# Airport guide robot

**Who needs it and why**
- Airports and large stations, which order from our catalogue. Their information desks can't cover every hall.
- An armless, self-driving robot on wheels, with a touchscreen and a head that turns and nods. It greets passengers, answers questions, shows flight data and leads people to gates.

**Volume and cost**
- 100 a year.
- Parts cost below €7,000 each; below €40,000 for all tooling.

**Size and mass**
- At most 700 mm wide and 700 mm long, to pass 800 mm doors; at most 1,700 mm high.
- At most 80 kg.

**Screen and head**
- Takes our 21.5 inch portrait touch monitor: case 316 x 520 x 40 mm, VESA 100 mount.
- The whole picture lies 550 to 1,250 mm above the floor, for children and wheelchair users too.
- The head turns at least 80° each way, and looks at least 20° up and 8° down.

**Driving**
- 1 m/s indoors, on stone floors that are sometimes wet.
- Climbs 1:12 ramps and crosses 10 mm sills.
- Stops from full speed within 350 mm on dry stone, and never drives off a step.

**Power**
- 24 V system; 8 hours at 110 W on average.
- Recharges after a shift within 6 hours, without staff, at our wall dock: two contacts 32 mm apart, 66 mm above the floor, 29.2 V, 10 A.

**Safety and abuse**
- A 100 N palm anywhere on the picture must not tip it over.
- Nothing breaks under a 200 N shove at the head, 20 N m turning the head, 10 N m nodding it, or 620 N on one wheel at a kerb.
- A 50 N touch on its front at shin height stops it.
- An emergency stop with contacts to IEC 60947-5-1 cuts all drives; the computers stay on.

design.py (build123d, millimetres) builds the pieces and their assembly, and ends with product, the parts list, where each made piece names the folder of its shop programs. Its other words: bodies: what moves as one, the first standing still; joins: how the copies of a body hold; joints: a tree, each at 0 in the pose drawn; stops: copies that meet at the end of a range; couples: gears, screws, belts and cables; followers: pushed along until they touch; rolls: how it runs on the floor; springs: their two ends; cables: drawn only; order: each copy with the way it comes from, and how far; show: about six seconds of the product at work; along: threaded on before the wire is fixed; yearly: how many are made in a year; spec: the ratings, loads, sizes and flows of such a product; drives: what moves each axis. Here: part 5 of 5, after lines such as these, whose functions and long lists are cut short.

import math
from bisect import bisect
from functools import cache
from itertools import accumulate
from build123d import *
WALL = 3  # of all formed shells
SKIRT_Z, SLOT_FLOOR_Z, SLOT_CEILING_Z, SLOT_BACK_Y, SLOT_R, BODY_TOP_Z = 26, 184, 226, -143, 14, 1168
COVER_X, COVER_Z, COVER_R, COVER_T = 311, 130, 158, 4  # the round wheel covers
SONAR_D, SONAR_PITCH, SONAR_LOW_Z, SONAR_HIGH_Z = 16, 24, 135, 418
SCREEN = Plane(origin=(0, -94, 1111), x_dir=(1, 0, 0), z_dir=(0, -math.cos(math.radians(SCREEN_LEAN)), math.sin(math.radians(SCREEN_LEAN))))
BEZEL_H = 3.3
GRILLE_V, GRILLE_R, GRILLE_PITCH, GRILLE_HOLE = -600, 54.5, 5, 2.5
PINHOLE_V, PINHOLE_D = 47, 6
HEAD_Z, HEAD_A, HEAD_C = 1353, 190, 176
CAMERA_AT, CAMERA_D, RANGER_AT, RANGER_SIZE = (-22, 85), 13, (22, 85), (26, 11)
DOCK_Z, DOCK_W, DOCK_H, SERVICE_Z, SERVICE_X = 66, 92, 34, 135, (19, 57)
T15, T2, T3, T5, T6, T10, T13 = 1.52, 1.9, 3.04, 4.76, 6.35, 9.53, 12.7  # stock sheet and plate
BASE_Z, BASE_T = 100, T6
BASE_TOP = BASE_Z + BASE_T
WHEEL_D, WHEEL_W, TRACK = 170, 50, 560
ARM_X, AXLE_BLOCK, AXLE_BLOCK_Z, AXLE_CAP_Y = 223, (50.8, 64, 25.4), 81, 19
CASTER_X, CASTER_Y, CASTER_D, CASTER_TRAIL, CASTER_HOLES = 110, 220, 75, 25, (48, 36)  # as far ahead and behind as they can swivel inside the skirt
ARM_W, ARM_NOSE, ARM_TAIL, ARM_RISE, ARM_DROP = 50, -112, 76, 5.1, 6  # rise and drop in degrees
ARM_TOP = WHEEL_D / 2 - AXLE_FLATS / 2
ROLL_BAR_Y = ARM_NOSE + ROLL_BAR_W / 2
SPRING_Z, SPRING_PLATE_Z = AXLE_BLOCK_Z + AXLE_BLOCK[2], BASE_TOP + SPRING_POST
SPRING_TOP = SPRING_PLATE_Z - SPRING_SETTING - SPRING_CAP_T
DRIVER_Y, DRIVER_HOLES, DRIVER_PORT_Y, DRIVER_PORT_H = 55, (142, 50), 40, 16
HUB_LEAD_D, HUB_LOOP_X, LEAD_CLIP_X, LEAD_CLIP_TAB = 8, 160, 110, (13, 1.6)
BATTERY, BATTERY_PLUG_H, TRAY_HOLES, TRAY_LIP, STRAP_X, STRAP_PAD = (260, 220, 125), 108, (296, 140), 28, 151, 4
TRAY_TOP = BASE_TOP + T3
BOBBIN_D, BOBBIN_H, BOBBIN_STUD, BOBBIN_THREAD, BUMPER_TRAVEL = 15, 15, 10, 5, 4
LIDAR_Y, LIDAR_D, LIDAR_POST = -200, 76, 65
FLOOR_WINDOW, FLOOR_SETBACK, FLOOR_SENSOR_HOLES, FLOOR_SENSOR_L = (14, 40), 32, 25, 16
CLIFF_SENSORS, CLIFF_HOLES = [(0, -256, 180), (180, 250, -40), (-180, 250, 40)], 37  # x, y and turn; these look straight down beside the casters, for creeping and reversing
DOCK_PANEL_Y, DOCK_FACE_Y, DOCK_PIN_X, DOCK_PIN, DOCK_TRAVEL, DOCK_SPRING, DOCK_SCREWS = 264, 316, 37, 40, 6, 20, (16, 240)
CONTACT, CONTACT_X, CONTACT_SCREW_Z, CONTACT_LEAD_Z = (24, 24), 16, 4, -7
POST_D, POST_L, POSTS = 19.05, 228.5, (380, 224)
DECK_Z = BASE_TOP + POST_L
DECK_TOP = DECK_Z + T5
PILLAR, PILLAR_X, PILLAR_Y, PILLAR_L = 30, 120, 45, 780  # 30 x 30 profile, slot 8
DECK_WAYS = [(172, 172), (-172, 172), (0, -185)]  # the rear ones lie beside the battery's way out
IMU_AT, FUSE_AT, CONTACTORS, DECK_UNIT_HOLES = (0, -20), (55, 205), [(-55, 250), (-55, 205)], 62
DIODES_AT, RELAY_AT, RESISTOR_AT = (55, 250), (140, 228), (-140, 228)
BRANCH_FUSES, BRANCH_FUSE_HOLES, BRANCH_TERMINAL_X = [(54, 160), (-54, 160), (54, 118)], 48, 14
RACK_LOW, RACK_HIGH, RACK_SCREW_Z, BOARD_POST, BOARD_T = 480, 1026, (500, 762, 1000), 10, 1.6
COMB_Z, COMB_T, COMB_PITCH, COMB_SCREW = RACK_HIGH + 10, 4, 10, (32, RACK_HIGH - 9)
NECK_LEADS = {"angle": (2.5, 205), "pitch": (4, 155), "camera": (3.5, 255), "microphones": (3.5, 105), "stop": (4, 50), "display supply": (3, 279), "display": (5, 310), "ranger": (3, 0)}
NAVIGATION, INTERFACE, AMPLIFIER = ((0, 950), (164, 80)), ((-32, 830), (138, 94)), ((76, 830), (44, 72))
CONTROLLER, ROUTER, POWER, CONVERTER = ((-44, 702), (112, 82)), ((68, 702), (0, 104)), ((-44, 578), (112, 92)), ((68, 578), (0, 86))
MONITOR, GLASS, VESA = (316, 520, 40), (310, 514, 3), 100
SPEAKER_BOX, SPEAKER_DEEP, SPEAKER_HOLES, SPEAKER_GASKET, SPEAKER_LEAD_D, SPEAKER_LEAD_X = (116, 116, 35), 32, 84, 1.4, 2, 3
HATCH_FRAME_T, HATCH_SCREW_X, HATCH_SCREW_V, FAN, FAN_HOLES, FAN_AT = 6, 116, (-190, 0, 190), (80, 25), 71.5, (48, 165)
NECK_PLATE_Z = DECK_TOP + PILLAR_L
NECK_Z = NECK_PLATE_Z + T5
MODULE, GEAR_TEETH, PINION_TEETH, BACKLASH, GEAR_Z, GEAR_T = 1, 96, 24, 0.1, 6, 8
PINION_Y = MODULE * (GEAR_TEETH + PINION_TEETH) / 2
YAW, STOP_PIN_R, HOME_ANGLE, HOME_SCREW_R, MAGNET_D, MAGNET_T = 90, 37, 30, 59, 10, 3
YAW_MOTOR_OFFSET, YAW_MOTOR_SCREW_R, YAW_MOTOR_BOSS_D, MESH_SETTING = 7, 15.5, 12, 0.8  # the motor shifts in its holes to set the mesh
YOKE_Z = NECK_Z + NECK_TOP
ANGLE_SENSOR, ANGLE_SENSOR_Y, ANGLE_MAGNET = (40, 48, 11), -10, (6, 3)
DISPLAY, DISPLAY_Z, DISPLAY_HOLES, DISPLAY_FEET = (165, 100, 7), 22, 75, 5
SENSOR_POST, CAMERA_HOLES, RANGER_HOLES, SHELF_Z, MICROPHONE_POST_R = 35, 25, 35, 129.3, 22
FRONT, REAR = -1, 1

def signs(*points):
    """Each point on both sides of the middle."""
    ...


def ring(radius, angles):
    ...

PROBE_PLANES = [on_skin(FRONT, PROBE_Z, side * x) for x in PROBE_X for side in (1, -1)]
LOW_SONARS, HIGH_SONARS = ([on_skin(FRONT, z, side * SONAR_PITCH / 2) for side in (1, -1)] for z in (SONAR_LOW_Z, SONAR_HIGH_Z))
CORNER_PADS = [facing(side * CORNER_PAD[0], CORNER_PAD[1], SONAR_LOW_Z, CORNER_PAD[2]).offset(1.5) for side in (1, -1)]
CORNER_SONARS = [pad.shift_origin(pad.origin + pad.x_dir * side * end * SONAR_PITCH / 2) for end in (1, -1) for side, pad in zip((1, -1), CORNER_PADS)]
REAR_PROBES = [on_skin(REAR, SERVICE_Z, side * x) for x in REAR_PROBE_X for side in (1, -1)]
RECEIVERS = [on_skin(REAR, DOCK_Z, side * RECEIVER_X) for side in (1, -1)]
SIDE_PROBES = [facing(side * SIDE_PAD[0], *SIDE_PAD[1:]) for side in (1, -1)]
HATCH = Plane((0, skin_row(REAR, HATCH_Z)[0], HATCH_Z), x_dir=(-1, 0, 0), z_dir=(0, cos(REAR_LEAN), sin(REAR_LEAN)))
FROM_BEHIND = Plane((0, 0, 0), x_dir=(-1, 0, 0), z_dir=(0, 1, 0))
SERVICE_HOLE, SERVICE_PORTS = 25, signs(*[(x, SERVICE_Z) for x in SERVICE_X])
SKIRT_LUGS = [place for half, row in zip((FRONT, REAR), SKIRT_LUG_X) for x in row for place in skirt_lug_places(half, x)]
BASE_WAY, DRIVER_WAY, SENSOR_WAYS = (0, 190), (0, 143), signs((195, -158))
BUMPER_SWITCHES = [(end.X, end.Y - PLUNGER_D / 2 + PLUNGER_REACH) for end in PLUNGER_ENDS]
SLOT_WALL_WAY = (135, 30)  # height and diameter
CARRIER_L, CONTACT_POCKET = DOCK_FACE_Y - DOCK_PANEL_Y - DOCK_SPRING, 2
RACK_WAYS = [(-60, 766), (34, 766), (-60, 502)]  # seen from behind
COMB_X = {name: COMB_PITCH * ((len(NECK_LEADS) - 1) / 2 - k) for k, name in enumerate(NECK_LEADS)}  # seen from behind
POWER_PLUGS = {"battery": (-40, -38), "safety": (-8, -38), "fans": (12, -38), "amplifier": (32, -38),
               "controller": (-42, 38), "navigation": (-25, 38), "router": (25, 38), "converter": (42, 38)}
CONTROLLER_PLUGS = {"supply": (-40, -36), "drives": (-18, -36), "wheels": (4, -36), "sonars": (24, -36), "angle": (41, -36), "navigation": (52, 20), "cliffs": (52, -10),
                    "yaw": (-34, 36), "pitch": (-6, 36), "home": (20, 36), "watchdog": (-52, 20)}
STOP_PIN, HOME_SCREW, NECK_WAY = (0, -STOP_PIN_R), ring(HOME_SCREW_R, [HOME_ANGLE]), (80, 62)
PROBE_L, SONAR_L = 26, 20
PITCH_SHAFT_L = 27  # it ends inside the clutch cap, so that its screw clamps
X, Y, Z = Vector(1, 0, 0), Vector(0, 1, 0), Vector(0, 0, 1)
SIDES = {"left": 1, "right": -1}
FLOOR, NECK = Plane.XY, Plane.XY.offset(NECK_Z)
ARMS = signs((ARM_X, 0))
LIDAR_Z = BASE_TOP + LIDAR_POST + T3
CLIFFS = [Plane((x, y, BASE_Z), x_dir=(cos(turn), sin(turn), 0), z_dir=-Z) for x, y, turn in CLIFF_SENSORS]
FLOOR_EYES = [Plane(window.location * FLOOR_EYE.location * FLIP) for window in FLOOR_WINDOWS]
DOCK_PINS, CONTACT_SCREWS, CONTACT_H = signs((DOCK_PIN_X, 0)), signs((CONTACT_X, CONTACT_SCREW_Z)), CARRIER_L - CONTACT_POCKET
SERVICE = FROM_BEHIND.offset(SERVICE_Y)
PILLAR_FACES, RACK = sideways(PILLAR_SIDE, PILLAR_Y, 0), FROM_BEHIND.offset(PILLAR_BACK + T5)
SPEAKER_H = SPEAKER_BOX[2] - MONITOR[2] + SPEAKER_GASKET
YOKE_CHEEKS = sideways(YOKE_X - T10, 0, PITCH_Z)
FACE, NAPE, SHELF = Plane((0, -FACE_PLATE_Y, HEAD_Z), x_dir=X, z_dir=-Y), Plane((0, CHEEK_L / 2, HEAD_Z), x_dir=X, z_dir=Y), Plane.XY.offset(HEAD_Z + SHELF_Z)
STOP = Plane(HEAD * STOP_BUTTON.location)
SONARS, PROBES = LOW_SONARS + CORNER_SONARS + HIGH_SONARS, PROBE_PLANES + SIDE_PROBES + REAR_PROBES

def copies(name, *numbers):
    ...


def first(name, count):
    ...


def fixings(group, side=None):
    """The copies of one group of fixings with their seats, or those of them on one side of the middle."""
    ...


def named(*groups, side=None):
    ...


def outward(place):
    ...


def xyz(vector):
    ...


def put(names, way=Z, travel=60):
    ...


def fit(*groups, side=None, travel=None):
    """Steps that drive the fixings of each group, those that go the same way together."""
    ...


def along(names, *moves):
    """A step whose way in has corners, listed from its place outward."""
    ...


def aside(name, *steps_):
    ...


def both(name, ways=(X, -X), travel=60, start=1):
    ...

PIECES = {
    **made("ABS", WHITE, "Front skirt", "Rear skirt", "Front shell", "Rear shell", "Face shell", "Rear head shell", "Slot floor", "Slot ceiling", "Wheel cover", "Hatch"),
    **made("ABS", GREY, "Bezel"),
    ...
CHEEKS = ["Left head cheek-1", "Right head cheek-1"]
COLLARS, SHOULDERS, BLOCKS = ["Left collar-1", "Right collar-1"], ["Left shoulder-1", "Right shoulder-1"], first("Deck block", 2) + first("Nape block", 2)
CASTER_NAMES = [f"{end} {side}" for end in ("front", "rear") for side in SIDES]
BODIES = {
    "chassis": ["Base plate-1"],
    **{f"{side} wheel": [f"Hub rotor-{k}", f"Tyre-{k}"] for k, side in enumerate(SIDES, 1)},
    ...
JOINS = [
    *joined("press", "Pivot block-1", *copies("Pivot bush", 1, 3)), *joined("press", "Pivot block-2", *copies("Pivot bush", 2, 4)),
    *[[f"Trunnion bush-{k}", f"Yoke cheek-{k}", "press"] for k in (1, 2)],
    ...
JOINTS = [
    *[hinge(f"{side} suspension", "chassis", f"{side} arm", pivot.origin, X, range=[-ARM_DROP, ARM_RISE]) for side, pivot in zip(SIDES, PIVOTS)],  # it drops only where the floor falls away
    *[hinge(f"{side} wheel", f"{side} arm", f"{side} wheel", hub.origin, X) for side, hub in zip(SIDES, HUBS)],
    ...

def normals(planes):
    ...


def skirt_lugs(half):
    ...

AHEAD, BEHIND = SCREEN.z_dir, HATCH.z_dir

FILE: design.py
# Leads are laid as their units go in. Lugs, bosses and cups are bonded with their shell held true on the frame, which takes up the error of forming
ORDER = [step for some in (
    # running gear
    put("Base plate"), put(first("Base grommet", 2) + first("Sensor grommet", 2)), put(first("Stop washer", 2), -Z), fit("spring posts", "spring post feet"),
    put(first("Deck post", 4)), fit("post feet"),
    *[put([f"Caster plate-{k}", f"Caster fork-{k}", f"Caster wheel-{k}"], -Z) for k in (1, 2, 3, 4)], fit("casters"),
    *[aside(f"{side} suspension", put(f"Pivot block-{k}"), put(f"Pivot bush-{k}", X * sign), put(f"Pivot bush-{k + 2}", -X * sign), put(f"Wheel arm-{k}", Y, 100), fit("pivots", "pivot nuts", side=X * sign),
            put([f"Hub stator-{k}", f"Hub rotor-{k}", f"Tyre-{k}"], X * sign), put(f"Axle block-{k}"), put(f"Axle cap-{k}", -Z), fit("axle caps", side=X * sign),
            put(f"Spring seat-{k}"), fit("lower seats", side=X * sign)) for k, (side, sign) in enumerate(SIDES.items(), 1)],
    aside("axle", put("Anti-roll bar"), *[put(f"@{side} suspension", X * sign, 100) for side, sign in SIDES.items()], fit("roll bar", "roll bar nuts")), put("@axle", -Z, 180), fit("pivot blocks"),
    *[aside(f"{side} guide", put(f"Guide bolt-{k}"), put(f"Stop washer-{k + 2}", Z, 65)) + put(f"@{side} guide", -Z, 80) for k, side in enumerate(SIDES, 1)],
    put(first("Wheel spring", 2)), put(first("Spring cap", 2)), put(first("Spring plate", 2)), fit("spring plates"),
    *[aside(f"{side} setting screw", fit("setting screws", side=X * sign), put(named("setting nuts", side=X * sign), -Z, 35)) + put(f"@{side} setting screw") for side, sign in SIDES.items()],
    # what hangs under the base plate, and what stands on it
    put("Wheel driver", -Z), fit("wheel driver", "clip posts"), put(first("Lead clip", 2), -Z), fit("lead clips"), put(first("Cliff sensor", 3), -Z), fit("cliff sensors", "lidar posts"),
    *[put([f"Bumper switch-{k}", f"Bumper plunger-{k}"]) for k in (1, 2)], fit("bumper switches"),
    aside("lidar", put("Lidar plate"), put("Lidar"), fit("lidar")), put("@lidar"), fit("lidar plate"),
    aside("slot wall", put("Slot wall"), put("Wall grommet", Y)), put("@slot wall"), fit("slot wall"),
    put(first("Cover bracket", 4)), fit("cover nuts", "cover brackets"),
    aside("carrier", put("Dock carrier"), fit("contact inserts"), put(first("Dock contact", 2), Y), fit("contacts")),
    aside("dock", put("Dock bracket"), put(first("Lead grommet", 2), Y), put(first("Dock spring", 2), Y), put("@carrier", Y), fit("dock guides", "dock guide nuts")), put("@dock", Y),
    aside("service panel", put("Service panel"), put(["Power switch", "Reset button", "Release switch", "Charge socket"], Y), fit("service nuts")), put("@service panel"),
    fit("dock bracket", "dock bracket nuts"), aside("tray", put("Battery tray"), fit("strap nuts")), put("@tray"), fit("tray"),
    put("Battery", Z, POST_L), aside("strap", put("Battery strap"), put("Strap pad", -Z)), put("@strap", Z, POST_L), fit("strap"),
    # mast and rack
    aside("mast", put("Deck"), put(first("Large grommet", 3)), put(first("Pillar", 2)), fit("pillar feet"),
          put(named("gusset slots", "support slots", "rack slots"), Z, PILLAR_L), both("Gusset"), fit("gussets", "gusset feet", "gusset nuts"),
          put(["Inertial unit", "Main fuse", "Board fuse", "Neck fuse", "Charge fuse", *first("Contactor", 2), "Precharge resistor", "Safety relay", "Charge diodes"]), fit("deck units")),
    put("@mast"), fit("deck"),
    put("Rack panel", Y), fit("rack"), put([*first("Small grommet", 3), "Lead comb"], Y), fit("comb washers", "comb"),
    put(["Navigation computer", "Router", "Converter"], Y), fit("cased units", "board posts"),
    put(["Interface computer", "Amplifier", "Controller board", "Power board"], Y), fit("boards"),
    # neck
    aside("neck shaft", put("Neck shaft"), put("Yaw gear", -Z, 90), put("Home magnet", -Z), fit("gear", "magnet")),
    aside("neck", put("Neck plate"), put("Small grommet-4"), put("Neck housing", -Z), fit("housing", "yaw stop"), put("Home switch"), fit("home switch"),
          put(["Yaw motor", "Yaw motor shaft"], -Z), fit("yaw motor"), put(["Bearing outer ring-1", "Bearing inner ring-1"]), put("@neck shaft", Z, 90), put("Bearing spacer", -Z),
          put(["Bearing outer ring-2", "Bearing inner ring-2"], -Z), put("Circlip", -Z), put("Slip hub"), fit("slip hub"), put("Yaw pinion"), put("Slip nut")),
    put("@neck", Z, 100), fit("neck plate"),
    # screen
    put("Left screen support", X), put("Right screen support", -X), fit("support nuts", "supports"),
    aside("screen", put("Screen plate"), put(["Monitor", "Touch glass"], AHEAD), fit("monitor"), put("Speaker box", AHEAD), fit("speaker box"),
          put("Speaker gasket", AHEAD), put("Speaker", AHEAD), fit("speaker")), put("@screen", AHEAD), fit("screen plate"), both("Seam rib"), fit("ribs"),
    # head
    aside("yoke", put("Yoke base"), put("Neck grommet"), fit("yoke dowels", "yoke diamonds"), put(first("Yoke cheek", 2)), fit("yoke cheeks"), both("Trunnion bush"), fit("pitch stops", "buffers"),
          put("Neck shield", -Z), fit("shield")), put("@yoke"), fit("yoke"),
    along(["Pitch motor-1", "Pitch motor shaft-1"], -(PITCH_SHAFT_L + 2) * X, 160 * Z), fit("pitch motor"), put("Drive trunnion", X), put("Clutch lining", X),
    along(["Angle sensor-1"], 5 * X, 80 * Z), fit("angle sensor"), aside("trunnion", put("Trunnion"), put("Angle magnet", X)),
    *[aside(f"{side} cheek", put(cheek), fit("trunnion nuts", "cup nuts", side=X * sign)) + put(f"@{side} cheek", X * sign) for cheek, (side, sign) in zip(CHEEKS, SIDES.items())],
    put("@trunnion", -X), fit("trunnion"), put("Thrust washer", X), both("Disc spring", (X, X)), put("Clutch cap", X), fit("shaft washer", "shaft end"),
    aside("face plate", put("Face plate"), put(copies("Lead grommet", 3, 4), -Y), put("Lead grommet-5", travel=20), fit("face plate nuts"), put("Eye display", -Y), fit("eye display"), put("Display mask", -Y), fit("sensor posts"),
          put(["Camera", "Ranger"], -Y), put("Microphone ring"), fit("head sensors"), put("Microphone gasket")), put("@face plate", Z, 200), fit("face plate"),
    # a strip of film holds the gasket down while each half of the ball goes on, and is drawn out through the seam
    aside("face", put("Face shell"), put("Visor frame", Y), put("Visor", -Y), put(first("Face boss", 4), Y), fit("face inserts")), put("@face", -Y, 220), fit("face shell"),
    aside("back of the head", put("Rear head shell"), put(first("Head cup", 4), -Y), put("Stop gasket", STOP.z_dir), put(["Stop switch", "Stop mushroom"], STOP.z_dir), fit("stop nut")),
    put("@back of the head", Y, 220), fit("rear head shell"),
    put("Left head trim", X), put("Right head trim", -X),  # they lap the face shell, whose rim springs past them when the head is opened
    # shells
    aside("front skirt", put("Front skirt"), skirt_lugs(FRONT), *[put([f"Bumper bobbin-{k}", f"Bobbin stud-{k}"], -Z, 110) for k in (1, 2, 3, 4)],
          *[put(name, plane.z_dir) for name, plane in zip(("Left corner pad", "Right corner pad", "Left side pad", "Right side pad"), CORNER_PADS + SIDE_PROBES)],
          both("Range probe", normals(PROBES[:8]), 40), both("Sonar", normals(SONARS[:6]), 40), put("Slot floor")), put("@front skirt", -Y, 250),
    aside("rear skirt", put("Rear skirt"), skirt_lugs(REAR), both("Range probe", normals(REAR_PROBES), 40, 9), both("Dock receiver", normals(RECEIVERS), 40)), put("@rear skirt", Y, 250), fit("bobbins", "rear skirt", travel=100),
    *[aside(f"block {k}", put(block), *[put(name, outward(seat), 20) for name, seat in (list(fixings(group).items())[k] for group in ("block inserts", "block faces"))]) + put(f"@block {k}", Y)
      for k, block in enumerate(BLOCKS)], fit("blocks"),
    aside("slot ceiling", put("Slot ceiling"), put(first("Sensor holder", 3)), both("Floor sensor", normals(FLOOR_EYES), 20), fit("floor sensors")),
    aside("front shell", put("Front shell"), put(first("Deck lug", 2) + first("Seam clip", 4), Y), both("Top lug", (-X, X)), fit("shell inserts"), both("Sonar", normals(HIGH_SONARS), 40, 7), put("@slot ceiling", -Z, 100)),
    put("@front shell", -Y, 320), fit("front shell"),
    aside("bezel", put("Bezel"), put([*first("Bezel boss", 6), "Pinhole microphone"], -AHEAD), fit("bezel inserts"), put(COLLARS[0], -AHEAD), put(COLLARS[1], -AHEAD), fit("collar inserts")),
    along(["@bezel"], 5 * AHEAD, -300 * Y), fit("bezel"),
    *[along([f"Collar sleeve-{k}"], -8 * sign * X, 250 * Y) + along(named("collars", side=X * sign), -58 * Z, -20 * sign * X, 300 * Y) for k, sign in enumerate(SIDES.values(), 1)],
    aside("shoulders", put(SHOULDERS[0]), put(SHOULDERS[1], -X), fit("shoulder inserts", "shoulder posts")), put("@shoulders", Y, 220), fit("shoulders"),
    aside("rear shell", put("Rear shell"), put(copies("Seam clip", 5, 6, 7, 8), -Y), put("Hatch frame", -BEHIND), fit("hatch inserts")), put("@rear shell", Y, 320), fit("rear shell"),
    put("Left pod", X), put("Right pod", -X), both("Wheel cover"), fit("wheel covers"),
    aside("hatch", put("Hatch"), put(first("Fan", 2), -BEHIND), fit("fans", "fan nuts")), put("@hatch", BEHIND), fit("hatch"),
) for step in some]

CABLE_BEND = 3.6  # radius, in diameters
POLES = [(-1, "red"), (1, "black")]  # where the two cores run side by side


def cable(d, colour, *route):
    """A lead along straight runs, its corners rounded. A body's name in the route says what carries the points after it."""
    body, stops = "chassis", []
    for item in [item for part in route for item in (part if isinstance(part, list) else [part])]:
        if isinstance(item, str):
            body = item
        else:
            stops.append((body, Vector(item)))
    runs = [(b - a).normalized() for (_, a), (_, b) in zip(stops, stops[1:])]
    through = [(*stops[0], runs[0])]
    for (body, corner), before, after in zip(stops[1:], runs, runs[1:]):
        tangent = CABLE_BEND * d * math.tan(math.radians(before.get_angle(after)) / 2)
        through += [(body, corner - before * tangent, before), (body, corner + after * tangent, after)] if tangent > 0.5 else [(body, corner, after)]
    return {"d": d, "finish": f"{colour} rubber", "through": [[body, xyz(point), xyz(way)] for body, point, way in through + [(*stops[-1], runs[-1])]]}


def lead(plane, point, length):
    """From a plug out along its plane's normal."""
    return [plane.from_local_coords(point), plane.from_local_coords(Vector(point) + Z * length)]


def into(points):
    return points[::-1]


def plug(unit, spot, height, lane):
    """From a plug on the rack out to a lane so far behind it."""
    return lead(RACK, (unit[0][0] + spot[0], unit[0][1] + spot[1], height), lane - height)


def power(name, lane, pin=0):
    return plug(POWER, (POWER_PLUGS[name][0] + pin, POWER_PLUGS[name][1]), BOARD_POST + BOARD_T, lane)


def control(name, lane, pin=0):
    return plug(CONTROLLER, (CONTROLLER_PLUGS[name][0] + pin, CONTROLLER_PLUGS[name][1]), BOARD_POST + BOARD_T, lane)


def navigation(port, lane):
    return plug(NAVIGATION, (25 * port - 50, -42), 39, lane)


def interface(row, port, lane):
    spot, height = {"side": ((-64, 24 * port), 15), "top": ((30 * port, 45), 9), "foot": ((30 * port, -45), 9)}[row]
    return plug(INTERFACE, spot, BOARD_POST + height, lane)


def converter(port, lane):
    return plug(CONVERTER, (24 * port, 28), 32, lane)


def router(port, lane):
    return plug(ROUTER, (0, 34 * port), 26, lane)


def amplifier(end, pin, lane):
    return plug(AMPLIFIER, (pin, 35 * end), BOARD_POST + 11, lane)


PLUG_Z, PORT_Z = TRAY_TOP + BATTERY_PLUG_H, BASE_Z - DRIVER_PORT_H


def battery(x, y):
    """From a socket of the battery back to y."""
    return [Vector(x, BATTERY[1] / 2 + 10, PLUG_Z), Vector(x, y, PLUG_Z)]


def wheel_driver(x, y, top):
    """From a socket of the wheel driver up through the base plate."""
    return [Vector(x, DRIVER_Y + 57, PORT_Z), *lead(FLOOR, (x, DRIVER_WAY[1] + y, PORT_Z), top - PORT_Z)]


def bumper_switch(k, x, y):
    """From the back of a bumper switch on to y."""
    back = Vector(BUMPER_SWITCHES[k][0] + x, BUMPER_SWITCHES[k][1] + 7, BASE_TOP + 20)
    return [back, Vector(back.X, y, back.Z)]


def terminal(unit, x, height, length):
    return lead(FLOOR, (unit[0] + x, unit[1], DECK_TOP + height), length)


def tap_off(unit, x, y, height, length):
    return lead(FROM_BEHIND, (-unit[0] - x, DECK_TOP + height, unit[1] - y), -length)


def up_the_deck(way, x, y, top=440, low=DECK_Z - 40):
    return lead(FLOOR, (DECK_WAYS[way][0] + x, DECK_WAYS[way][1] + y, low), top - low)


def up_the_base(x, y, low, top):
    return lead(FLOOR, (BASE_WAY[0] + x, BASE_WAY[1] + y, low), top - low)


def relay(row, port, top):
    return lead(FLOOR, (RELAY_AT[0] + 8 * port, RELAY_AT[1] + 12 * row, DECK_TOP + 72), top - DECK_TOP - 72)


def diodes(port, pin, top):
    return lead(FLOOR, (DIODES_AT[0] + 16 * port, DIODES_AT[1] + 4 * pin, DECK_TOP + 26), top - DECK_TOP - 26)


def service(port, x, z, y):
    """From the back of a switch, or of the socket, forward to y."""
    back = SERVICE.from_local_coords((SERVICE_PORTS[port][0] - x, SERVICE_Z + z, -22 if port == 3 else -30))
    return [back, Vector(back.X, y, back.Z)]


def through_the_rack(way, lane, x=0, z=0):
    return lead(RACK, (RACK_WAYS[way][0] + x, RACK_WAYS[way][1] + z, -48), lane + 48)


def branch(k, end, length):
    """From a branch fuse's outer (1) or inner (-1) terminal."""
    return terminal(BRANCH_FUSES[k], end * math.copysign(BRANCH_TERMINAL_X, BRANCH_FUSES[k][0]), 30, length)


def from_the_front(x, z):
    """Up behind the slot wall and through the front of the deck."""
    return [(x, SLOT_BACK_Y + 15, z), (x, SLOT_BACK_Y + 15, 262), *up_the_deck(2, x, 0, 385)]


def neck_lead(name, colour, body, start, end):
    """Down the neck's bore, where it twists, and under the yaw motor through the comb. From the head it comes in a bow past the pitch axis."""
    d, angle = NECK_LEADS[name]
    (x, y), = ring(8, [angle])
    bow = ["neck", (x - 20, y, HEAD_Z - 50), (x - 20, y, YOKE_Z + 58)] if body == "head" else []
    comb = lead(RACK, (COMB_X[name], COMB_Z, -16), end[-1].Y - RACK.origin.Y + 16)
    return cable(d, colour, body, start, bow, (x, y, YOKE_Z + 20), "chassis", (x, y, COMB_Z), comb, into(end))


def sensor(plane, lift):
    if plane in FLOOR_EYES:
        return lead(plane, (2 * lift, 0, FLOOR_SENSOR_L), 16)
    body = "bumper" if plane in PROBES[:8] + SONARS[:6] else "chassis"
    return [body, *lead(plane, (0, lift, -SONAR_L if plane in SONARS else -PROBE_L), -16), body]


def bus(*row):
    """The sensor bus, from each sensor to the next; lists of points between them are its way."""
    stops = [k for k, item in enumerate(row) if isinstance(item, Plane)]
    return [cable(2.5, "grey", sensor(row[a], -2), "chassis", *row[a + 1:b], into(sensor(row[b], 2))) for a, b in zip(stops, stops[1:])]


def front_bus(side):
    k = 0 if side > 0 else 1
    x, y = SENSOR_WAYS[k]
    return bus(*PROBE_PLANES[k::2], SIDE_PROBES[k], [(x + 4 * side, y, BASE_Z - 20), (x + 4 * side, y, SONAR_LOW_Z)], *CORNER_SONARS[k::2], LOW_SONARS[k])


def cliff(k):
    return [CLIFFS[k].from_local_coords((0, y, 7)) for y in (6.5, 24)]


def rear_cliff_lead(k, lane):
    side, z = math.copysign(1, CLIFF_SENSORS[k][0]), BASE_Z - 7
    return cable(2, "grey", cliff(k), (side * (CASTER_X + 40), CASTER_Y - 40, z), up_the_base(13 * side, 0, z, 166 + 2 * side), up_the_deck(1, 3 * side, -10, low=166 + 2 * side), into(control("cliffs", lane, 2 * side)))


def hub_lead(name, side):
    y, z = DRIVER_Y + DRIVER_PORT_Y, WHEEL_D / 2
    return cable(HUB_LEAD_D, "black", f"{name} arm", (side * (TRACK / 2 - 20), 0, z), (side * HUB_LOOP_X, 0, z), "chassis", (side * HUB_LOOP_X, y, PORT_Z), (side * 73, y, PORT_Z))

def dock_lead(side, colour):
    x, z, low, top = side * CONTACT_X, DOCK_Z + CONTACT_LEAD_Z, 153 - 3 * side, 421 - 3 * side
    return cable(4, colour, "dock carrier", (x, DOCK_FACE_Y - CONTACT_POCKET, z), (x, 200, z), "chassis", up_the_base(5 * side, -4, 85, low), up_the_deck(0, 9 + 2 * side, -4 - 3 * side, top, low), (105, 195, top), into(diodes(1, -side, top)))


def socket_lead(pole, colour):
    low, top = 140 - 3 * pole, 388 + 3 * pole
    return cable(4, colour, service(3, 2.5 * pole, -2, 225 + 3 * pole), (110, 200 + 3 * pole, low), up_the_deck(0, 4 * pole - 4, 5.5 - 1.5 * pole, top, low), (100, 200, top), into(diodes(0, pole, top)))


def precharge_tap(side, length):
    """From the second contactor's inlet (1) or outlet (-1)."""
    return lead(FROM_BEHIND, (-CONTACTORS[1][0] - 13 * side, DECK_TOP + 52, CONTACTORS[1][1] + 5), length)


def coil_lead(k):
    (x, y), top = CONTACTORS[k], 470 + 6 * k
    return cable(3, "yellow", lead(Plane.YZ, (y - 12, DECK_TOP + 20, x + 24), 18), (x + 42, y - 12, top), into(relay(1, k - 1, top)))


CABLES = [
    # battery, fuse, contactors and wheel driver
    cable(6, "red", battery(44, 184), up_the_deck(0, 0, 12, low=PLUG_Z), into(terminal(FUSE_AT, 15, 30, 70))),
    cable(6, "red", terminal(FUSE_AT, -15, 30, 86), into(terminal(CONTACTORS[0], -13, 56, 60))),
    cable(6, "red", terminal(CONTACTORS[0], 13, 56, 25), into(terminal(CONTACTORS[1], 13, 56, 25))),
    cable(6, "red", terminal(CONTACTORS[1], -13, 56, 45), into(up_the_deck(1, -4, 8, low=140)), into(wheel_driver(-12, 0, 140))),
    cable(6, "black", wheel_driver(12, 0, 135), into(battery(56, 146))),
    cable(6, "red", tap_off(FUSE_AT, -15, 5, 27, 36.5)),
    cable(4, "red", branch(0, 1, 40), into(power("battery", 62, -2.5))),
    cable(4, "black", battery(68, 172), up_the_deck(0, -12, 0, low=PLUG_Z), into(power("battery", 54, 2.5))),
    cable(6, "red", tap_off(CONTACTORS[1], -13, 5, 52, 40), branch(1, 1, 0)[0]),
    cable(3, "red", branch(1, -1, 40), into(control("drives", 44, -2))),
    cable(3, "black", control("drives", 72, 2), into(power("battery", 72, 2.5))),
    cable(2, "red", precharge_tap(1, 22), into(terminal(RESISTOR_AT, 18, 21, 31))),
    cable(2, "red", terminal(RESISTOR_AT, -18, 21, 130), (0, 250, 492), into(relay(1, 1, 492))),
    cable(2, "red", relay(-1, -1, 464), (110, 196, 478), (-68, 222, 490), into(precharge_tap(-1, 12))),
    *[hub_lead(name, side) for name, side in SIDES.items()],
    cable(3, "blue", control("wheels", 76), into(up_the_deck(1, 8, -2, low=150)), into(wheel_driver(0, -8, 150))),
    cable(3, "blue", wheel_driver(5, 0, 160), into(battery(-8, 142))),
    # stop circuit, power switch and brake release
    cable(3, "black", power("safety", 82), into(relay(-1, -2, 480))), coil_lead(0), coil_lead(1),
    cable(4, "yellow", service(1, 0, -3, 215), up_the_deck(0, 9, 8, 452, SERVICE_Z - 3), into(relay(-1, 2, 452))),
    cable(2, "yellow", service(2, 3, 4, 252), into(service(1, -3, 4, 252))), cable(2, "yellow", service(3, -3, 4, 252), into(service(1, 3, 4, 252))),
    cable(3, "yellow", service(0, 0, -2, 170), into(battery(-20, 170))),
    cable(3, "red", service(2, -3, 3, 160), into(battery(-32, 160))), cable(3, "red", service(2, 0, -3, 170), into(wheel_driver(-5, 10, SERVICE_Z - 3))),
    cable(4, "yellow", bumper_switch(1, 0, -190), into(bumper_switch(0, -4, -190))),
    cable(4, "yellow", bumper_switch(0, 4, -166), (-4, -166, SLOT_WALL_WAY[0] - 5), from_the_front(-4, SLOT_WALL_WAY[0] - 5), (90, 0, 440), (90, 240, 456), into(relay(1, -2, 456))),
    cable(4, "yellow", control("watchdog", 80), into(relay(-1, 1, 500))),
    # charging
    dock_lead(1, "red"), dock_lead(-1, "black"),
    *[socket_lead(pole, colour) for pole, colour in POLES],
    cable(4, "red", diodes(-1, -1, 400), (20, 190, 400), into(branch(2, -1, 30))),
    cable(4, "red", branch(2, 1, 30), into(up_the_deck(0, -4, -11, 400, PLUG_Z)), into(battery(108, 150))),
    cable(4, "black", diodes(-1, 1, 412), (70, 185, 412), into(up_the_deck(0, -3, -3, 412, PLUG_Z)), into(battery(92, 162))),
    # supplies on the rack
    cable(4, "black", power("converter", 52), into(converter(-1, 52))),
    cable(4, "black", converter(0, 60), into(interface("foot", 1, 60))),
    cable(4, "black", converter(1, 54), into(through_the_rack(1, 54, z=3)), into(lead(SCREEN, (-45, -370, -MONITOR[2]), -50))),
    cable(3, "black", power("controller", 40), into(control("supply", 40))),
    cable(4, "black", power("navigation", 66), into(navigation(0, 66))),
    cable(3, "black", power("amplifier", 48), into(amplifier(-1, -6, 48))),
    cable(3, "black", power("router", 44), into(router(-1, 44))),
    *[cable(1.6, colour, power("fans", 72 + math.copysign(2, x), 2 * pole), *[HATCH.from_local_coords((x + pole, v - below, -16)) for below in (70, FAN[0] / 2)])
      for x, v in signs(FAN_AT) for pole, colour in POLES],
    # data and sound
    cable(3, "blue", control("navigation", 58), into(navigation(1, 58))),
    cable(5, "blue", router(1, 72), into(navigation(2, 72))),
    cable(5, "blue", router(0, 80), into(interface("side", -1, 80))),
    cable(6, "black", interface("side", 0, 70), into(through_the_rack(0, 70)), into(lead(SCREEN, (60, -370, -MONITOR[2]), -50))),
    cable(3.5, "black", interface("foot", 0.25, 38), into(through_the_rack(0, 38, 5.5)), into(lead(SCREEN, (40, -370, -MONITOR[2]), -50))),
    cable(3, "grey", interface("foot", 0, 46), into(amplifier(1, 0, 46))),
    *[cable(SPEAKER_LEAD_D, colour, amplifier(-1, 6 + 2 * pole, 42), into(through_the_rack(1, 42, 2 * pole, -3)), into(lead(SCREEN, (-SPEAKER_LEAD_X * pole, GRILLE_V, SPEAKER_H - SPEAKER_DEEP), -45))) for pole, colour in POLES],
    *[cable(1.2, colour, lead(SCREEN, (pole, PINHOLE_V, BEZEL_H - WALL - 5), -16), (70 + pole, -35, NECK_Z + 26), into(lead(NECK, (NECK_WAY[0] + 3 + pole, NECK_WAY[1], -90), 116)),
            (83 + pole, 140, COMB_Z), into(interface("foot", -1 - pole / 30, 78))) for pole, colour in POLES],
    cable(3.5, "grey", lead(FROM_BEHIND, (0, DECK_TOP + 11, IMU_AT[1] + 28), 145), into(navigation(3, 92))),
    cable(3.5, "grey", (0, LIDAR_Y, LIDAR_Z), (0, LIDAR_Y, SLOT_WALL_WAY[0]), from_the_front(0, SLOT_WALL_WAY[0]), through_the_rack(2, 94, -2.5, 2.5), into(navigation(4, 94))),
    # sensors in the base
    *front_bus(1), *front_bus(-1), cable(2.5, "grey", sensor(LOW_SONARS[1], -2), into(sensor(LOW_SONARS[0], -2))),
    *bus(LOW_SONARS[0], [(16, LIDAR_Y - 40, SLOT_WALL_WAY[0]), *from_the_front(6, SLOT_WALL_WAY[0])], *HIGH_SONARS[::-1], into(up_the_deck(2, 6, -9, 372)), FLOOR_EYES[1], FLOOR_EYES[0], FLOOR_EYES[2]),
    cable(2.5, "grey", sensor(FLOOR_EYES[2], -2), up_the_deck(2, -8, 0, 385), through_the_rack(2, 64, 3, 2.5), into(control("sonars", 64))),
    *bus(REAR_PROBES[3], REAR_PROBES[1], signs((-70, 240, SERVICE_Z - 15)), REAR_PROBES[0], REAR_PROBES[2], into(up_the_base(6, 11, 75, 122)), RECEIVERS[0], signs((40, 236, DOCK_Z - 1)), RECEIVERS[1]),
    cable(2.5, "grey", sensor(RECEIVERS[1], -2), up_the_base(-6, 11, 75, 176), up_the_deck(1, 6, 12, 470, 176), into(control("sonars", 70, 3))),
    cable(2, "grey", cliff(0), (0, -140, BASE_Z - 7), lead(FLOOR, (SENSOR_WAYS[0][0] - 4, SENSOR_WAYS[0][1] + 3, BASE_Z - 7), 37), (150, SLOT_BACK_Y + 15, BASE_Z + 45),
          from_the_front(12, 170), through_the_rack(2, 70, -3, -3), into(control("cliffs", 70))),
    rear_cliff_lead(1, 78), rear_cliff_lead(2, 84),
    # neck and head
    cable(4, "white", lead(FROM_BEHIND, (0, NECK_PLATE_Z - 65, PINION_Y + YAW_MOTOR_OFFSET + 17.5), 36), into(control("yaw", 58))),
    cable(2, "grey", lead(NECK, (*ring(HOME_SCREW_R + 5.5, [HOME_ANGLE])[0], 4), 18), into(lead(NECK, (NECK_WAY[0] - 3, NECK_WAY[1], -85), 107)), (77, 130, COMB_Z + 3), into(control("home", 68))),
    neck_lead("pitch", "white", "neck", lead(YOKE_CHEEKS[0], (4, -85, -32.5), -16), control("pitch", 74)),
    neck_lead("angle", "grey", "neck", [YOKE_CHEEKS[1].from_local_coords((4, y, -ANGLE_SENSOR[2] / 2)) for y in (ANGLE_SENSOR_Y - ANGLE_SENSOR[1] / 2, -110)], control("angle", 52)),
    neck_lead("stop", "yellow", "head", lead(STOP, (0, 0, -42), -85), [*relay(-1, 0, 490), Vector(110, 153, 600)]),
    neck_lead("display", "black", "head", lead(FACE, (-14, DISPLAY_Z, 0), -70), interface("side", 1, 62)),
    neck_lead("display supply", "black", "head", lead(FACE, (-19, DISPLAY_Z - 12, 0), -60), interface("foot", 0.5, 70)),
    neck_lead("camera", "black", "head", lead(FACE, (*CAMERA_AT, SENSOR_POST), -110), interface("top", 1, 56)),
    neck_lead("ranger", "black", "head", [*lead(FACE, (*RANGER_AT, SENSOR_POST), -90), (-14, -20, HEAD_Z + 40)], interface("top", -1, 66)),
    neck_lead("microphones", "black", "head", [*lead(SHELF, (0, 0, SENSOR_POST), -70), (-22, 14, HEAD_Z + 40)], interface("top", 0, 82)),
]

product = {
    "name": "Airport guide robot",
    "yearly": 100,
    "pieces": PIECES,
    "bodies": BODIES,
    "joins": JOINS,
    "joints": JOINTS,
    "stops": [
        *[{"joint": f"{side} suspension", "at": angle, "between": [f"Wheel arm-{k}", f"Stop washer-{k + lower}"]} for k, side in enumerate(SIDES, 1) for angle, lower in ((ARM_RISE, 0), (-ARM_DROP, 2))],
        {"joint": "bumper", "at": BUMPER_TRAVEL, "between": ["Skirt lug-1", "Base plate-1"]},
        {"joint": "dock", "at": 0, "between": ["Dock carrier-1", "Dock bolt-1"]},
        {"joint": "dock", "at": DOCK_TRAVEL, "between": ["Dock carrier-1", "Dock bracket-1"]},
    ],
    "couples": [{"follows": "yaw pinion", "drive": "head yaw", "ratio": -GEAR_TEETH / PINION_TEETH, "between": ["Yaw pinion-1", "Yaw gear-1"]}],
    "followers": [{"joint": f"{side} plunger", "between": [f"Bumper plunger-{k}", f"Skirt lug-{k}"], "toward": -1} for k, side in enumerate(SIDES, 1)],
    "rolls": {"along": xyz(-Y), "wheels": [[f"{side} wheel", f"Tyre-{k}"] for k, side in enumerate(SIDES, 1)] + [[f"{name} caster", f"Caster wheel-{k}"] for k, name in enumerate(CASTER_NAMES, 1)]},
    "springs": [
        *[{"copy": f"Wheel spring-{k}", "from": [f"{side} arm", [x, y, SPRING_Z]], "to": ["chassis", [x, y, SPRING_TOP]]} for k, (side, (x, y)) in enumerate(zip(SIDES, ARMS), 1)],
        {"copy": "Anti-roll bar-1", "from": ["left arm", [ARM_X, ROLL_BAR_Y, ARM_TOP]], "to": ["right arm", [-ARM_X, ROLL_BAR_Y, ARM_TOP]]},
        *[{"copy": f"Bumper bobbin-{k}", "from": ["chassis", xyz(lug.origin)], "to": ["bumper", xyz(lug.offset(BOBBIN_H - T15).origin)]} for k, lug in enumerate(SKIRT_LUGS[:4], 1)],
        *[{"copy": f"Dock spring-{k}", "from": ["chassis", [-x, DOCK_PANEL_Y, DOCK_Z]], "to": ["dock carrier", [-x, DOCK_PANEL_Y + DOCK_SPRING, DOCK_Z]]} for k, (x, _) in enumerate(DOCK_PINS, 1)],
    ],
    "drives": [
        *[{"joint": f"{side} wheel", "by": [f"Hub stator-{k}", f"Hub rotor-{k}"], "rated": 5, "peak": 15, "speed": 672, "brake": True} for k, side in enumerate(SIDES, 1)],
        {"joint": "head yaw", "by": ["Yaw motor-1", "Yaw motor shaft-1"], "rated": 1.8, "peak": 4, "speed": 60, "brake": False},
        {"joint": "head pitch", "by": ["Pitch motor-1", "Pitch motor shaft-1"], "rated": 3, "peak": 6, "speed": 30, "brake": False},  # the worm locks itself
    ],
    # Supply rails. The pack stands at 22 to 29.2 V, and all that it feeds directly is rated to 32 V or more.
    #   Pack, 40 A: battery's outlet, through the main fuse, by 6 mm leads to the first contactor and the board fuse.
    #   Pack switched, 30 A: both contactors in series, to the wheel driver, and through the 5 A neck fuse to the controller board's bridges (1.5 A peak each, with a return lead of their own).
    #     The second closes a second after the first, when the resistor has filled the driver's capacitors. Its 1.3 A pass a contact of the safety relay, so a stop opens this way too.
    #   Pack, 10 A: board fuse, to the power board. Its own fuses: converter 5 A, navigation computer and regulator 3 A each, router and controller 1 A each.
    #   24 V, 2.5 A: regulator on the power board, to the amplifier (2 A fuse), the fans (1 A), and the safety relay with the contactors' coils (1 A).
    #   Pack, 3 A: battery's auxiliary outlet, live with the robot switched off, to the release switch.
    #   12 V, 10 A: converter, to the monitor (2 A) and the interface computer (2 A), whose USB ports give 5 V to the head's sensors, and its header 0.6 A to the eye display.
    #   5 V, 1 A: regulator on the controller board, for home switch, cliff sensors and the sensor bus; 3.3 V from it for the neck's encoders and angle sensor.
    #   29.2 V, 10 A in: dock contacts or charge socket, through an ideal diode each (0.3 W) and the charge fuse to the battery's own charge port, so that neither is live when free
    #     and the power switch works on the dock too. With 2.8 A going to the loads, a shift's 34 Ah are back in under 5 hours.
    # Drivers and inputs:
    #   Hub motors, their encoders and brakes: wheel driver, one 8 mm cable each through the axle, 8.3 A rated and 25 A peak in the winding; CAN from the controller board, which terminates it.
    #   Yaw and pitch motors with their encoders: the controller board's two bridges, one 4 mm cable each. Home switch and angle sensor: their inputs there.
    #   Stop button: each contact on its own channel of the safety relay, by a four-core cable through the neck; the relay finds a short between cores. It drops both contactors,
    #     which cuts all four drives, and the wheel brakes close. Their mirror contacts are its feedback, and only the reset button brings them in again.
    #   Bumper switches: two contacts each, in series with the stop button's, by a four-core cable to the safety relay.
    #   Watchdog: the two contacts of a relay on the controller board, likewise. They open 0.1 s after the controller's heartbeat ends, which it gives only while the navigation computer
    #     and the sensors answer. The same cable brings the safety relay's signal contact to the controller.
    #   Release switch: its key feeds the wheel driver's brake release input, so that the robot can be wheeled away. It opens the stop circuit, as a plug in the charge socket does.
    #   Battery gauge: the same CAN line; its charging current tells that the robot has docked.
    #   Power switch: the battery's on/off input. Fans: power board. Cliff sensors: analogue inputs of the controller board.
    #   Sonars, range probes, floor sensors and dock receivers: one four-core RS-485 bus with its 5 V, in a front and a rear branch, to the controller board and its TVS array.
    #   Lidar, inertial unit and controller board: navigation computer. Monitor (video and touch), eye display (video and 5 V), camera, ranger, microphones and amplifier: interface computer. Both computers: router.
    "cables": CABLES,
    "order": ORDER,
    "show": [
        {"move": {"roll": 600}, "seconds": 1.5},
        {"move": {"head yaw": 60, "head pitch": 20}, "seconds": 1.2},
        {"move": {"head yaw": -60, "head pitch": -8}, "seconds": 2},
        {"move": {"head yaw": 0, "head pitch": 0, "roll": 1100}, "seconds": 1.5},
    ],
    "spec": {
        "size": [2 * (COVER_X + COVER_T), None, HEAD_Z + HEAD_C],
        "grams": 72000,
        "volts": 24,
        "watts": 110,
        "run_hours": 8,
        "mates": [["Screen plate-1", "VESA 100"]],
        "loads": [{"on": "Face plate-1", "newtons": 200, "way": xyz(Y)}, {"on": CHEEKS[0], "newtons": 200, "way": xyz(-X)}, {"on": "Touch glass-1", "newtons": 100, "way": xyz(-AHEAD)},
                  {"joint": "head yaw", "newton_metres": 20}, {"joint": "head pitch", "newton_metres": 10}, {"on": "Caster wheel-3", "newtons": 620, "way": xyz(Z)},
                  {"on": "Tyre-1", "newtons": 620, "way": xyz(Z)}],
    },
}
